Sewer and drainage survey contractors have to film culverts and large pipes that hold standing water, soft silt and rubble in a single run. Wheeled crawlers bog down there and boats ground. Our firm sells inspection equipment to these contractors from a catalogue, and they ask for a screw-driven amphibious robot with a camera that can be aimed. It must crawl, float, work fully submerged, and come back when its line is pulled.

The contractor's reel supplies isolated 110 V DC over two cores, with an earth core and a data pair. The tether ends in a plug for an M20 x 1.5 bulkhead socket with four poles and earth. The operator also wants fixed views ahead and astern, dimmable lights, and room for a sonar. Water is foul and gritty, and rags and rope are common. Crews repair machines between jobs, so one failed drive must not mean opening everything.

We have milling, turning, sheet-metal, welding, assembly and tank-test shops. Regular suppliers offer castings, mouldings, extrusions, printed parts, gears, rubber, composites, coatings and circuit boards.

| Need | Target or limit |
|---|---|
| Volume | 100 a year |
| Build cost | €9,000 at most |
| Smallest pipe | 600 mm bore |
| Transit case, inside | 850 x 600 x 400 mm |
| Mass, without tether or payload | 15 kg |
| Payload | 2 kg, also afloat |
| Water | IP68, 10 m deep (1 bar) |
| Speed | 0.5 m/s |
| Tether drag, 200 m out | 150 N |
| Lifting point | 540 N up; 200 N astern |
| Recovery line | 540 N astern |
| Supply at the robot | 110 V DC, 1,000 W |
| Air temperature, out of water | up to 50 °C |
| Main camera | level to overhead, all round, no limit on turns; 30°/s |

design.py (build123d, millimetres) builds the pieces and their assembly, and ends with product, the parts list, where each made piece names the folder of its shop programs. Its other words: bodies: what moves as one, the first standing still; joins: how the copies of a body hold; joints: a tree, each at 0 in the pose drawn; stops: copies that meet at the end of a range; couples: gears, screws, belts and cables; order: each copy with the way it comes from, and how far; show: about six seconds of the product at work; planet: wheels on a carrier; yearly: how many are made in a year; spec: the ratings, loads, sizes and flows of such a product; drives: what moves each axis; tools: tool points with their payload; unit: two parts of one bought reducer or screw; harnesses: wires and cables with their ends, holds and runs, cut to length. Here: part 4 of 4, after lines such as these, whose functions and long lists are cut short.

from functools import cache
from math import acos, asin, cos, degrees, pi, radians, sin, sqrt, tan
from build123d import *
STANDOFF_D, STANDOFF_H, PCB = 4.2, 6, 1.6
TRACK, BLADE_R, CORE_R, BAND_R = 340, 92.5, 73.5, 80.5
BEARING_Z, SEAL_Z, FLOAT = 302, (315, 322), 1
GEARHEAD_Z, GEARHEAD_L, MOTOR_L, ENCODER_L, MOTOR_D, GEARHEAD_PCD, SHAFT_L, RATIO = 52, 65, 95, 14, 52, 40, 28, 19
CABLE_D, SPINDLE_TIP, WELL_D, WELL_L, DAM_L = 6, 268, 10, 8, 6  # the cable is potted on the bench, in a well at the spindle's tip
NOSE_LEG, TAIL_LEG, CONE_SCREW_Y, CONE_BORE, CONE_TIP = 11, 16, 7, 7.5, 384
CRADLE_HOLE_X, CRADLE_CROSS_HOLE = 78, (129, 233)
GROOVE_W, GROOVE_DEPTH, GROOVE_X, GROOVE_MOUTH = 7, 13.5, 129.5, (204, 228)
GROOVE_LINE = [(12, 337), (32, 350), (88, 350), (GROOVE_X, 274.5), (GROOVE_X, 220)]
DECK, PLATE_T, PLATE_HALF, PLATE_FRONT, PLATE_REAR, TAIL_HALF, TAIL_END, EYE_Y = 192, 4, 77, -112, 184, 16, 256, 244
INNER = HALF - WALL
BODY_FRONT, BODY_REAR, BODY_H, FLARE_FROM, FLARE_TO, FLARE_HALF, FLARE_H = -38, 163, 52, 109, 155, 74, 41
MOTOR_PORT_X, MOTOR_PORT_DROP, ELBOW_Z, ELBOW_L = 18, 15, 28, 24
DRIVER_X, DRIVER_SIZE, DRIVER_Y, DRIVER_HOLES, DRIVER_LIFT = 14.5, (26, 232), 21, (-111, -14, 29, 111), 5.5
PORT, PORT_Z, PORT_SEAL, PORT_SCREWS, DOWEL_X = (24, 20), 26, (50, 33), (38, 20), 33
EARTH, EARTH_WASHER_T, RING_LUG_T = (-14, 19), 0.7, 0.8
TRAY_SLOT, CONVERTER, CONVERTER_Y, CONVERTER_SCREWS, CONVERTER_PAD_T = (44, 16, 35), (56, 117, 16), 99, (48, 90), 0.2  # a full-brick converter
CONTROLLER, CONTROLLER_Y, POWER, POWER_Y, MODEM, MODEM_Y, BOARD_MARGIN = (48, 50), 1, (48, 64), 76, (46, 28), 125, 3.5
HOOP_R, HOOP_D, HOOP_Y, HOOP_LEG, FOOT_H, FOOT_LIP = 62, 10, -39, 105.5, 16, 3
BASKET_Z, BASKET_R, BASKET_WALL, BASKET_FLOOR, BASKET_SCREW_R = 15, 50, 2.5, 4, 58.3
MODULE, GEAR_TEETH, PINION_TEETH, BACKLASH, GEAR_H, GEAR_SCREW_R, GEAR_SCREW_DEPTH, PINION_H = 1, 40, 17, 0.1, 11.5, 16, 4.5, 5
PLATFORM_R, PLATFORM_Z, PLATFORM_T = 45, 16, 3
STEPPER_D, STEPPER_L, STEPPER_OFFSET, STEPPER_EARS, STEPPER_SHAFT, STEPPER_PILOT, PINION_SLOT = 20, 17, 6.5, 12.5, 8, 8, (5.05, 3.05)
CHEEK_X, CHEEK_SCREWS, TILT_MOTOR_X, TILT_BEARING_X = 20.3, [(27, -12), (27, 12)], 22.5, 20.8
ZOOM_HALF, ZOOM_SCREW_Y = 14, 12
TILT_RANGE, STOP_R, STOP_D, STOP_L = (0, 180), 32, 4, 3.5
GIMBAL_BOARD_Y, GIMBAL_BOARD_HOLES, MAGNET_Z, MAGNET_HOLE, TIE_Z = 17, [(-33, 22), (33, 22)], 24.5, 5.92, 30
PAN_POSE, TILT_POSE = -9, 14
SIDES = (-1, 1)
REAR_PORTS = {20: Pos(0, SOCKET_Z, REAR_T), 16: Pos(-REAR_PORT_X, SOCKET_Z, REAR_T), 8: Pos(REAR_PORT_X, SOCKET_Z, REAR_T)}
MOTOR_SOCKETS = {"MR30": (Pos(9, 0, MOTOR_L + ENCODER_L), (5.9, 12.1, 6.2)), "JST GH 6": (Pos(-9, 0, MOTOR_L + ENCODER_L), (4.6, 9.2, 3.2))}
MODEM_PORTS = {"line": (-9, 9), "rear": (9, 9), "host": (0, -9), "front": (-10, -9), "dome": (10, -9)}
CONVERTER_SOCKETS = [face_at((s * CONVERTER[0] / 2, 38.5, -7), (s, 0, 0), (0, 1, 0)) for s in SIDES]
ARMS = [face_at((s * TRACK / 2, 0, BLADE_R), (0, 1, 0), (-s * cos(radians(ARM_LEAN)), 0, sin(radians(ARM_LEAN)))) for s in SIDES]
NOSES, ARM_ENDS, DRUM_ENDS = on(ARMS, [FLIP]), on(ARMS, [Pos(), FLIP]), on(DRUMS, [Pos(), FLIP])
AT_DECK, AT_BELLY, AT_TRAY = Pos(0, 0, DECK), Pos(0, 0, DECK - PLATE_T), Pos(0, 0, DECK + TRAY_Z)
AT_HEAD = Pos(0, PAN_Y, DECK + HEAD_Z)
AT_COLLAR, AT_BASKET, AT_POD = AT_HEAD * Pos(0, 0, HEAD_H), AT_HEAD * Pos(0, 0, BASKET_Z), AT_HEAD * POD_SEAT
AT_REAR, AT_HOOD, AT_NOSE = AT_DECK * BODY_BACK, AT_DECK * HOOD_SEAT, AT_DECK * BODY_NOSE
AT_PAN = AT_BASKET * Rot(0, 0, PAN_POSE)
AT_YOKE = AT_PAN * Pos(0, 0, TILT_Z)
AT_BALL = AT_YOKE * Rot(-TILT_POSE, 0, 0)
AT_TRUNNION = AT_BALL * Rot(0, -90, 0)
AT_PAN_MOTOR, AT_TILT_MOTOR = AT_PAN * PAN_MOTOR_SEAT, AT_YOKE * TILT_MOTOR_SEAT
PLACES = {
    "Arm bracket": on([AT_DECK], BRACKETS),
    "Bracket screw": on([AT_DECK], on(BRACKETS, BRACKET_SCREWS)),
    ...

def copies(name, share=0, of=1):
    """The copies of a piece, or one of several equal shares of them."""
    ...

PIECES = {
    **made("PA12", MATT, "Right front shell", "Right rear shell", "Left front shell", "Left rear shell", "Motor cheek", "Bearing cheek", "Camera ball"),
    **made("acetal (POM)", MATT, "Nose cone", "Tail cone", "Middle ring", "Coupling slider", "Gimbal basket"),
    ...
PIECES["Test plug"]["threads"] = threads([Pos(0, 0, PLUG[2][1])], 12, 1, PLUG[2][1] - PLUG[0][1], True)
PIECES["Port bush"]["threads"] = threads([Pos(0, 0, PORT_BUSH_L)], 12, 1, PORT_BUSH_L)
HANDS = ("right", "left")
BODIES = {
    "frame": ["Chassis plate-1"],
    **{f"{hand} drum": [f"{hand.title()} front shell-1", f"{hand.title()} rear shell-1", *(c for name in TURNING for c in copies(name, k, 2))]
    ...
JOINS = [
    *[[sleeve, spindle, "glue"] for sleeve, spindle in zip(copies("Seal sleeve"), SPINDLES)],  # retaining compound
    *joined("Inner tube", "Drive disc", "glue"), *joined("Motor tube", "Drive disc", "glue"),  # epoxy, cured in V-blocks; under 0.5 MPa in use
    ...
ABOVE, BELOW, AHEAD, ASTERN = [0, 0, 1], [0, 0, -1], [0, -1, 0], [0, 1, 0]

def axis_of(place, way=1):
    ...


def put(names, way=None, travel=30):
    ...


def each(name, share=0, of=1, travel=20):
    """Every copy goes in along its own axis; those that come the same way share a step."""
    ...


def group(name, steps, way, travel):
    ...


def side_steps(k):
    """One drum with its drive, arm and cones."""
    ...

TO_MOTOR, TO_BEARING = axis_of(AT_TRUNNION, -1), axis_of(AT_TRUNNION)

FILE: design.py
BALL_STEPS = [
    put("Camera ball-1"), {"put": ["Zoom camera-1"], "path": [list(Plane(AT_BALL).y_dir * 6), axis_of(AT_TRUNNION, 45)]},
    put("Tilt trunnion-1", TO_BEARING), *each("Zoom screw"),
    *group("motor cheek", [put("Motor cheek-1"), put(["Stepper-2", "Stepper shaft-2"], TO_BEARING), *each("Tilt motor screw")], TO_MOTOR, 20),
    *group("bearing cheek", [put("Bearing cheek-1"), put(["Tilt bearing outer-1", "Tilt bearing inner-1"], TO_MOTOR)], TO_BEARING, 20),
]
GIMBAL_STEPS = [
    put("Pan platform-1"), put(copies("Gimbal standoff"), BELOW), put("Gimbal board-1", ABOVE), *each("Gimbal board screw"),
    put(["Stepper-1", "Stepper shaft-1"], ABOVE), *each("Pan motor screw", travel=25), put("Pan pinion-1", BELOW),
    *group("ball", BALL_STEPS, ABOVE, 30), *each("Cheek screw"),
    *group("pan gear", [put("Pan gear-1"), *[put([f"Pan bearing outer-{k}", f"Pan bearing inner-{k}"], BELOW) for k in (1, 2)]], BELOW, 25),
    put("Pan circlip-1", BELOW, 10),
    *group("basket", [put("Gimbal basket-1"), put("Home magnet-1", ASTERN)], BELOW, 80),
    put(["Slip ring-1", "Slip ring rotor-1"], BELOW), *each("Gear screw"),
]
HEAD_STEPS = [
    put("Head-1"), *[step for name in ("Lamp grommet", "Twin grommet", "Lamp board", "Lamp board screw", "Twin board", "Lamp seal", "Lamp lens",
                                       "Lamp gasket", "Lamp bezel", "Bezel screw", "Twin seal", "Twin lens", "Twin gasket", "Twin bezel", "Twin screw")
                     for step in each(name, travel=30)],
    put("Front camera-1", AHEAD), *each("Camera screw", travel=50),
    *group("pod", [put("Camera pod-1"), put("Pod window-1", AHEAD), put("Pod seal-1", ASTERN)], AHEAD, 50), *each("Pod screw", travel=50),
    put("Floor seal-1", BELOW), put("Head floor-1", BELOW), *each("Floor screw"), *each("Ear screw"),
]
TRAY_STEPS = [
    put("Board tray-1"), put(copies("Tray standoff"), BELOW), put(["Controller board-1", "Modem-1"], ABOVE),
    *each("Board screw", 0, 3), *each("Board screw", 2, 3),
]
ORDER = [
    put("Chassis plate-1"), put(copies("Arm bracket"), BELOW), *each("Bracket screw"), put(copies("Hoop foot"), ABOVE), *each("Foot screw"),
    *group("belly", [put("Belly box-1"), *each("Belly dowel"), put("Belly plug-1", AHEAD), *each("Motor socket"), *each("Driver pad", travel=40),
                     *each("Driver board", travel=40), *each("Driver screw", travel=40), put("Belly seal-1", ABOVE)], BELOW, 30),
    *each("Belly screw"),
    *group("body", [put("Body-1"), *each("Head dowel"), *each("Body dowel"), put("Port seal-1", AHEAD), put("Body seal-1", BELOW),
                    put("Relief valve-1", axis_of(AT_HOOD)), put("Valve hood-1", axis_of(AT_HOOD)), *each("Hood screw")], ABOVE, 30),
    *each("Stack screw", travel=50), *each("Flare screw"),
    *[step for k, hand in enumerate(HANDS) for step in (*group(f"{hand} side", side_steps(k), list(-Plane(ARMS[k]).x_dir), 120), *each("Lug screw", k, 2))],
    *each("Motor plug", travel=12),
    *group("head", HEAD_STEPS, AHEAD, 90), *each("Head screw"),
    *group("gimbal", GIMBAL_STEPS, ABOVE, 60), *each("Basket screw", travel=40),
    *group("converter", [put("Converter-1"), put("Converter pad-1", BELOW)], ABOVE, 60),
    *group("tray", TRAY_STEPS, ABOVE, 60), *each("Tray screw", travel=50), *each("Converter screw", travel=60),
    put("Power board-1", ABOVE, 60), *each("Board screw", 1, 3, 50),
    put("Rear seal-1", ASTERN),
    *group("rear plate", [put("Rear plate-1"), put("Tether socket-1", ASTERN), put("Rear camera-1", ASTERN), put("Fill valve-1", ASTERN),
                          *each("Earth lock washer"), *each("Earth screw")], ASTERN, 70),
    *each("Rear screw"), put("Towing eye-1", BELOW), put("Eye nut-1", ABOVE),
    put("Dome-1", ABOVE, 90), put("Dome seal-1", ABOVE, 80), put("Collar seal-1", ABOVE, 110), put("Dome collar-1", ABOVE, 110), *each("Collar screw", travel=45),
    put("Body seal-2", ABOVE), put("Top cover-1", ABOVE), *each("Cover screw"), put("Hoop-1", ABOVE, 150), *each("Hoop screw", travel=25),
]


# ---------------------------------------------------------------- wiring
# Rails   110 V DC, 4.6 A, 9 A peak: isolated, from the reel through the tether socket to the converter; its earth core ends on a screw of its own
#         48 V, 10 A, 19 A peak: converter to power board; a 10 A fuse for each driver, 2 A for the 12 V stage
#         12 V, 2.4 A: power board to lamps, and by a 2 A fuse to the controller; there 1 A for modem and cameras, 0.75 A for the dome
# Drums   each motor with its Hall encoder and thermistor: a cable with plugs at both ends, potted in the spindle, through the arm to a socket in the
#         belly box; the six sensor cores have a screen of their own, whose drain shares the 0 V contact, and are filtered on the driver;
#         each driver turns the braking energy into heat in its own resistors
# Dome    pan and tilt steppers, home sensor and zoom camera: gimbal board, fed through the slip ring
# Lamps   two strings of three LEDs at up to 0.65 A, dimmed by the power board; front and rear camera: modem; slope and pressure: on the controller
# Stop    the latching button is on the reel and cuts the 110 V; RUN opens both bridges 0.5 s after the link is lost
TWISTED = {"cover": "twisted"}


def spots(frame, *points):
    return [[round(v, 2) for v in (frame * Pos(*p)).position] for p in points]


def heading(frame, way):
    return list((frame * Pos(*way)).position - frame.position)


def plug(board_copy, ref, **more):
    return {"board": board_copy, "ref": ref, **more}


def outlet(copy, by, frame, at, out, **more):
    return {"on": copy, "by": by, "at": spots(frame, at)[0], "out": heading(frame, out), **more}


def hold(frame, at, along, **how):
    return {"at": spots(frame, at)[0], "along": heading(frame, along), **how}


def modem_port(name):
    return outlet("Modem-1", "JST GH 4", AT_TRAY * Pos(0, MODEM_Y, STANDOFF_H), (*MODEM_PORTS[name], PCB + 4.2), ABOVE, row=[1, 0, 0],
                  keyed="by its length and a marked sleeve", after="Rear screw-1")


def straight(a, b, size, *cores):
    """Pin 1 to pin 1 and so on; a core is (net, colour, amps)."""
    return [[net, f"{a}.{k + 1}", f"{b}.{k + 1}", f"{size} {colour}", amps] for k, (net, colour, amps) in enumerate(cores)]


def link(name, after, a, b, way, size, cores, holds=None, lay=TWISTED):
    return {"name": name, "after": after, "ends": {"a": a, "b": b}, "holds": holds or {}, "runs": [{"via": ["a", *way, "b"], **lay}],
            "wires": straight("a", "b", size, *cores)}


def rail(net, amps):
    return [(net, "red", amps), ("GND", "black", amps)]


BOARDS_IN = copies("Board screw", 1, 3)[0]
ON_TRAY, THREADED = {"after": BOARDS_IN}, {"fitted_in_place": True}
BUS, VIDEO = [("A", "yellow", 0.03), ("B", "grey", 0.03)], [("T1+", "white", 0.02), ("T1-", "blue", 0.02)]
ON_BODY, ON_HEAD = {"by": "tape", "on": "Body-1", **ON_TRAY}, {"by": "tape", "on": "Head-1"}


def drive_harnesses(k):
    n, s, hand, driver = k + 1, SIDES[k], HANDS[k].title(), f"Driver board-{k + 1}"
    x, port, motor = s * DRIVER_X, PLACES["Motor socket"][k], PLACES["Motor stator"][k]
    phases = [(net, f"{colour} 0.75 mm2", 4.6) for net, colour in zip("UVW", ("yellow", "orange", "violet"))]
    sensors = [(net, f"{colour} 0.08 mm2", 0.02)
               for net, colour in zip(("+5V", "GND", "H1", "H2", "H3", "NTC"), ("red", "black", "white", "grey", "pink", "brown"))]
    taped, by_side = {"by": "tape", "on": f"{hand} arm-1", "after": f"{hand} arm-1"}, {"keyed": "by its side"}
    bend, groove = spots(ARMS[k], (3.5, 0, 330.5), (14, 0, 338.3), (32, 0, 348.8)), spots(ARMS[k], (78, 0, 349), (95, 0, 337))

    def tails(start):
        return [[net, f"{start}.{first + pin + 1}", f"{end}.{pin + 1}", wire, amps]
                for end, first, cores in (("phases", 0, phases), ("sensors", 3, sensors)) for pin, (net, wire, amps) in enumerate(cores)]

    return [
        {"name": f"{hand} motor", "after": f"Spindle grommet-{n}",
         "ends": {**{end: outlet(f"Motor stator-{n}", by, motor * MOTOR_SOCKETS[by][0], (0, 0, 0), ABOVE, row=heading(motor, (0, 1, 0)),
                                 after=f"@{HANDS[k]} drive", **THREADED) for end, by in zip(("phases", "sensors"), MOTOR_SOCKETS)},
                  "jacket": {"by": "strip", **hold(ARMS[k], (0, 0, SPINDLE_TIP - 1), BELOW)},
                  "plug": outlet(f"Motor socket-{n}", "M17 9", port, (ELBOW_L, 0, ELBOW_Z), (1, 0, 0), drawn=f"Motor plug-{n}", after=f"Motor plug-{n}")},
         "holds": {"potting": hold(ARMS[k], (0, 0, SPINDLE_TIP + WELL_L + DAM_L / 2), ABOVE, by=f"Spindle grommet-{n}"),
                   "groove": hold(ARMS[k], (60, 0, GROOVE_LINE[1][1]), (1, 0, 0), **taped),
                   "spine": hold(ARMS[k], (GROOVE_X, 0, 250), BELOW, **taped)},
         "runs": [["jacket", 12, "potting", 115, *bend, "groove", 135, *groove, *spots(ARMS[k], (121, 0, 290), (128.5, 0, 274)), "spine", 61,
                   *spots(AT_DECK, (s * 63, 216, -17.5)), "plug"],
                  ["jacket", 38, "phases"], ["jacket", 44, "sensors"]],
         "cables": [{"kind": "3x0.75+6x0.08 screened PUR cable", "d": CABLE_D, "from": "plug", "to": "jacket",
                     "cores": [[net, str(pin + 1), str(pin + 1), wire, amps] for pin, (net, wire, amps) in enumerate(phases + sensors)]}],
         "wires": tails("jacket")},
        {"name": f"{hand} motor socket", "after": "Driver screw-1",
         "ends": {"socket": outlet(f"Motor socket-{n}", "lead", port, (0, 0, -10), BELOW),
                  "phases": plug(driver, "J3", **by_side), "sensors": plug(driver, "J4", **by_side)},
         "holds": {"wall": hold(AT_DECK, (s * (INNER - 2.5), 80, -12), AHEAD, by="tape", on="Belly box-1")},
         "runs": [{"via": ["socket", 100, *spots(AT_DECK, (s * 23, 135, -11), (s * 24.5, 107, -11)), "wall", 75,
                           *spots(AT_DECK, (s * 24.5, 45, -11), (s * 23, 25, -4)), "phases"], **TWISTED},
                  ["socket", 120, *spots(AT_DECK, (s * 14, 135, -11), (s * 14, 100, -7)), "sensors"]],
         "cables": [{"kind": "6x0.08 screened cable", "d": 3, "from": "socket", "to": "sensors",
                     "cores": [[net, str(pin + 4), str(pin + 1), wire, amps] for pin, (net, wire, amps) in enumerate(sensors)]}],
         "wires": tails("socket")[:len(phases)]},
        link(f"{hand} driver supply", "@left side", plug("Power board-1", f"J{k + 2}", keyed="by a marked sleeve", **ON_TRAY),
             plug(driver, "J1", **by_side), [84, *spots(AT_DECK, (s * 11, 44, 50), (x, 36.5, 30), (x, 36.5, 4))],
             "AWG18 silicone", rail(f"+48V_{hand[0]}>+48V", 4.6), lay={}),
        link(f"{hand} driver bus", "@left side", plug("Controller board-1", f"J{k + 3}", **ON_TRAY),
             plug(driver, "J2", **by_side), [82, *spots(AT_DECK, (s * 10, 26, 41), (x, 31, 20))], "AWG26",
             [(("GND", "+3V3")[k] + ">SIDE", "violet", 0.01), ("GND", "black", 0.03), *BUS, ("RUN", "orange", 0.01)]),
    ]


def lamp_harness(k):
    n, s, lamp, twin = k + 1, SIDES[k], PLACES["Lamp board"][k], PLACES["Twin board"][k]
    return {"name": f"{HANDS[k].title()} lamps", "after": "Twin board-2",
            "ends": {"power": plug("Power board-1", f"J{k + 4}", keyed="by its length", **ON_TRAY),
                     "lamp": plug(f"Lamp board-{n}", "J1", out=axis_of(lamp, -1)), "twin": plug(f"Twin board-{n}", "J1", out=axis_of(twin, -1))},
            "holds": {"wall": hold(AT_DECK, (INNER - 1.5, 14, 42 + 4 * k), AHEAD, **ON_BODY), "port": hold(AT_HEAD, (s * 10.5, 76, 27), AHEAD, **ON_HEAD),
                      "fork": hold(AT_HEAD, (s * 62, 15, 27), (s * 0.3, -1, 0))},
            "runs": [{"via": ["power", 70 + 15 * k, *spots(AT_DECK, (24, 60, 43 + 4 * k), (25, 35, 42 + 4 * k)), "wall", 80,
                              *spots(AT_DECK, (14 + 4 * s, -18, 40 + 3 * k)), "port", 90,
                              *spots(AT_HEAD, (s * 25, 56, 27), (s * 46, 38, 27)), "fork"], **TWISTED},
                     {"via": ["fork", 58, "lamp"], "cover": "sleeve"},
                     {"via": ["fork", 82, *spots(AT_HEAD, (s * 57, -17, 27), (s * 44, -34, 27)), "twin"], "cover": "sleeve"}],
            "wires": [[f"LED{k}+>LED+", "power.1", "lamp.1", "AWG26 red", 0.65], ["LED->LED+", "lamp.2", "twin.1", "AWG26 white", 0.65],
                      [f"LED->LED{k}-", "twin.2", "power.2", "AWG26 black", 0.65]]}


def stepper_leads(name, n, after, frame, at, out, ref, way, holds):
    cores = [(f"{name.upper()}{k + 1}", colour, 0.08) for k, colour in enumerate(("blue", "yellow", "pink", "orange"))]
    return link(f"{name} motor", after, outlet(f"Stepper-{n}", "lead", frame, at, out), plug("Gimbal board-1", ref, keyed="by its length"), way,
                "AWG30 PTFE", cores, holds)


ON_PLATFORM = {"by": "tape", "on": "Pan platform-1"}
HARNESSES = [
    {"name": "Tether", "after": "Rear screw-1",
     "ends": {"socket": outlet("Tether socket-1", "solder", AT_REAR * REAR_PORTS[20], (0, 0, -12), BELOW, row=[1, 0, 0], pitch=3.5), "line": modem_port("line"),
              "converter": outlet("Converter-1", "JST VH 3", AT_TRAY * Pos(0, CONVERTER_Y) * CONVERTER_SOCKETS[0], (0, 0, 0), ABOVE, row=ASTERN),
              "earth": outlet("Earth screw-1", "ring M3", AT_REAR, (*EARTH, -EARTH_WASHER_T), (1, 0, 0), row=AHEAD)},
     "runs": [["socket", 80, *spots(AT_DECK, (-20, 146, 36), (-42, 142, 26)), "converter"],
              {"via": ["socket", 42, *spots(AT_DECK, (-2, 142, 42)), "line"], **TWISTED},
              ["socket", 62, *spots(AT_DECK, (-10, 143, 29), (-17, 153, 23), (-10, 161, 19)), "earth"]],
     "wires": [["+110V", "socket.1", "converter.1", "AWG18 silicone red", 4.6], ["-110V", "socket.2", "converter.3", "AWG18 silicone black", 4.6],
               ["LINE+", "socket.3", "line.3", "AWG26 white", 0.05], ["LINE-", "socket.4", "line.4", "AWG26 blue", 0.05],
               ["PE", "socket.5", "earth.1", "AWG18 silicone green-yellow"]]},
    link("48 V", BOARDS_IN, outlet("Converter-1", "XT30", AT_TRAY * Pos(0, CONVERTER_Y) * CONVERTER_SOCKETS[1], (0, 0, 0), ABOVE, row=ASTERN),
         plug("Power board-1", "J1"), [120, *spots(AT_DECK, (46, 135, 24), (25, 112, 48), (3, 80, 52))],
         "AWG16 silicone", rail("+48V", 9.8)[::-1], lay={}),
    link("12 V", BOARDS_IN, plug("Power board-1", "J6"), plug("Controller board-1", "J1"), [65, *spots(AT_DECK, (21, 35, 38))], "AWG24",
         [*rail("+12V", 1.1), ("DIM", "white", 0.01)]),
    link("Modem", BOARDS_IN, plug("Controller board-1", "J2"), modem_port("host"),
         [62, *spots(AT_DECK, (-24, 35, 39)), "wall", 78, *spots(AT_DECK, (-12, 106, 41))],
         "AWG26", [*rail("+12V_MODEM", 0.63), ("TX", "white", 0.01), ("RX", "grey", 0.01)],
         {"wall": hold(AT_DECK, (5 - INNER, 60, 38), ASTERN, **ON_BODY)}),
    *drive_harnesses(0), *drive_harnesses(1), lamp_harness(0), lamp_harness(1),
    link("Rear camera", "Rear screw-1", outlet("Rear camera-1", "lead", AT_REAR * REAR_PORTS[16], (0, 0, -12), BELOW), modem_port("rear"),
         [48, *spots(AT_DECK, (17, 140, 42))], "AWG28", [*rail("+12V", 0.25), *VIDEO]),
    link("Front camera", "Head screw-1", outlet("Front camera-1", "lead", AT_POD, (0, 0, 0), BELOW), modem_port("front"),
         [85, *spots(AT_HEAD, (-8, -53.5, 14)), "floor", 100, *spots(AT_HEAD, (-18, 55, 7), (-5, 72, 29)), "port", 68,
          *spots(AT_DECK, (-12, -15, 39)), "wall", 122, *spots(AT_DECK, (-24, 35, 44), (-22, 95, 44))], "AWG28", [*rail("+12V", 0.13), *VIDEO],
         {"floor": hold(AT_HEAD, (-28, 0, 1.5), ASTERN, by="tape", on="Head floor-1"),
          "port": hold(AT_DECK, (-4, BODY_FRONT + 3, PORT_Z + 8.5), ASTERN, **ON_BODY),
          "wall": hold(AT_DECK, (1.5 - INNER, 14, 43), ASTERN, **ON_BODY)}),

    {"name": "Dome", "after": "Basket screw-1",
     "ends": {"ring": outlet("Slip ring-1", "lead", AT_BASKET, (0, 0, -BASKET_FLOOR - 1.5), BELOW), "bus": plug("Controller board-1", "J5", **ON_TRAY),
              "video": modem_port("dome")},
     "holds": {"port": hold(AT_DECK, (2, BODY_FRONT + 3, PORT_Z + 8.5), ASTERN, **ON_BODY),
               "wall": hold(AT_DECK, (1.5 - INNER, 14, 48), ASTERN, **ON_BODY)},
     "runs": [{"via": ["ring", 105, *spots(AT_HEAD, (2, 25, 3), (2, 56, 8), (2, 72, 29)), "port"], **TWISTED},
              {"via": ["port", 42, *spots(AT_DECK, (8, -14, 37)), "bus"], **TWISTED},
              {"via": ["port", 70, *spots(AT_DECK, (-10, -10, 46)), "wall", 132, *spots(AT_DECK, (-24, 35, 48), (-15, 95, 48)), "video"], **TWISTED}],
     "wires": [*straight("ring", "bus", "AWG28 PTFE", *rail("+12V>+12V_DOME", 0.45), *BUS),
               *[[net, f"ring.{k + 5}", f"video.{k + 3}", f"AWG28 PTFE {colour}", amps] for k, (net, colour, amps) in enumerate(VIDEO)]]},
    link("Slip ring rotor", "Gear screw-1", outlet("Slip ring rotor-1", "lead", AT_PAN, (0, 0, PLATFORM_Z - 0.5), ABOVE), plug("Gimbal board-1", "J1"),
         [48, *spots(AT_PAN, (-4, 5, 23), (-17, 17, 26), (-21, 25, 31))],
         "AWG28 PTFE", [*rail("+12V", 0.45), *BUS, *VIDEO], lay={"dressed": True, **TWISTED}),
    stepper_leads("Pan", 1, "Pan motor screw-1", AT_PAN_MOTOR, (STEPPER_OFFSET + 10, 0, -12), BELOW, "J2",
                  [60, *spots(AT_PAN, (8, -41, 36), (15, -28, 24)), "tape", 23],
                  {"tape": hold(AT_PAN, (14, -5, PLATFORM_Z + 1.2), ASTERN, **ON_PLATFORM)}),
    stepper_leads("Tilt", 2, "Cheek screw-1", AT_TILT_MOTOR, (STEPPER_OFFSET + 11, 0, -8), (1, 0, 0), "J3",
                  [49, "tie", 44, *spots(AT_PAN, (36, 6, 27), (33, 19, 33))],
                  {"tie": hold(AT_PAN, (CHEEK_X + 3.2, 0, TIE_Z), BELOW, tie="Motor cheek-1")}),
    link("Zoom camera", "Cheek screw-1", outlet("Zoom camera-1", "lead", AT_TRUNNION, (0, 0, ZOOM_HALF), ABOVE),
         plug("Gimbal board-1", "J4", keyed="by its length", **THREADED),
         [86, *spots(AT_YOKE, (-28, 0, 0), (-35, 0, -8), (-30, 0, -22)), "tie", 44, *spots(AT_PAN, (-36, 6, 27), (-33, 19, 33))],
         "AWG30 PTFE", [*rail("+12V", 0.25), *VIDEO], {"tie": hold(AT_PAN, (-CHEEK_X - 3.2, 0, TIE_Z), BELOW, tie="Bearing cheek-1")}),
]

SNATCH, HOOP_TOP = 540, [0, HOOP_Y, DECK + HOOP_LEG + HOOP_R]

product = {
    "name": "Screw-drive all-terrain CCTV inspection robot",
    "yearly": 100,
    "pieces": PIECES,
    "bodies": BODIES,
    "joins": JOINS,
    "joints": [
        *[{"name": f"{hand} {part}", "type": "hinge", "on": "frame", "moves": f"{hand} {part}", "at": [s * TRACK / 2, y, BLADE_R], "axis": ASTERN}
          for hand, s in zip(HANDS, SIDES) for part, y in (("drum", BEARING_Z), ("rotor", GEARHEAD_Z + GEARHEAD_L))],
        {"name": "pan", "type": "hinge", "on": "frame", "moves": "yoke", "at": list(AT_PAN.position), "axis": ABOVE},
        {"name": "pan pinion", "type": "hinge", "on": "yoke", "moves": "pinion", "at": list(AT_PAN_MOTOR.position), "axis": ABOVE},
        {"name": "tilt", "type": "hinge", "on": "yoke", "moves": "camera", "at": list(AT_BALL.position), "axis": TO_BEARING,
         "range": [end - TILT_POSE for end in TILT_RANGE]},
    ],
    "stops": [{"joint": "tilt", "at": end - TILT_POSE, "between": ["Camera ball-1", "Motor cheek-1"]} for end in TILT_RANGE],
    "couples": [
        *[{"follows": f"{hand} rotor", "drive": f"{hand} drum", "ratio": RATIO, "between": [f"Motor rotor-{k + 1}", f"Planet carrier-{k + 1}"], "unit": True}
          for k, hand in enumerate(HANDS)],
        {"follows": "pan pinion", "drive": "pan", "ratio": GEAR_TEETH / PINION_TEETH, "between": ["Pan pinion-1", "Pan gear-1"], "planet": True},
    ],
    "drives": [
        # 0.38 N m x 19 x 0.92 at 263 rpm; with the 200 mm lead and a quarter of slip that is 0.65 m/s
        *[{"joint": f"{hand} drum", "by": [f"Motor stator-{k + 1}", f"Motor rotor-{k + 1}"], "rated": 6.7, "peak": 13.4, "speed": 1560}
          for k, hand in enumerate(HANDS)],
        {"joint": "pan", "by": ["Stepper-1", "Stepper shaft-1"], "rated": 0.11, "peak": 0.13, "speed": 35},
        {"joint": "tilt", "by": ["Stepper-2", "Stepper shaft-2"], "rated": 0.05, "peak": 0.06, "speed": 40},
    ],
    "tools": [{"on": "Nose arm-1", "at": list((NOSES[0] * Pos(CRADLE_CROSS_HOLE[0], 0, CRADLE_CROSS_HOLE[1])).position), "payload_kg": 2}],  # sonar cradle
    "harnesses": HARNESSES,
    "order": ORDER,
    "show": [
        {"light": True, "seconds": 0.4},
        {"move": {"right drum": -540, "left drum": 540}, "seconds": 1.5, "steady": True},
        {"move": {"right drum": -900, "left drum": 900, "pan": -75, "tilt": 92}, "seconds": 2.4},
        {"move": {"right drum": -1620, "left drum": 1260, "pan": 0, "tilt": 0}, "seconds": 2.4},
    ],
    "spec": {"grams": 15000, "size": [TRACK + 2 * BLADE_R, 2 * CONE_TIP, 365], "volts": 110, "watts": 1000, "ip": 68,
             "loads": [{"on": "Hoop-1", "newtons": SNATCH, "way": ABOVE, "at": HOOP_TOP}, {"on": "Hoop-1", "newtons": 200, "way": ASTERN, "at": HOOP_TOP},
                       {"on": "Towing eye-1", "newtons": SNATCH, "way": ASTERN}, {"joint": "right drum", "newton_metres": 13.4},
                       {"in": "Body-1", "bar": 1}]},  # the relief valve's setting; 10 m of water press as hard from outside
}
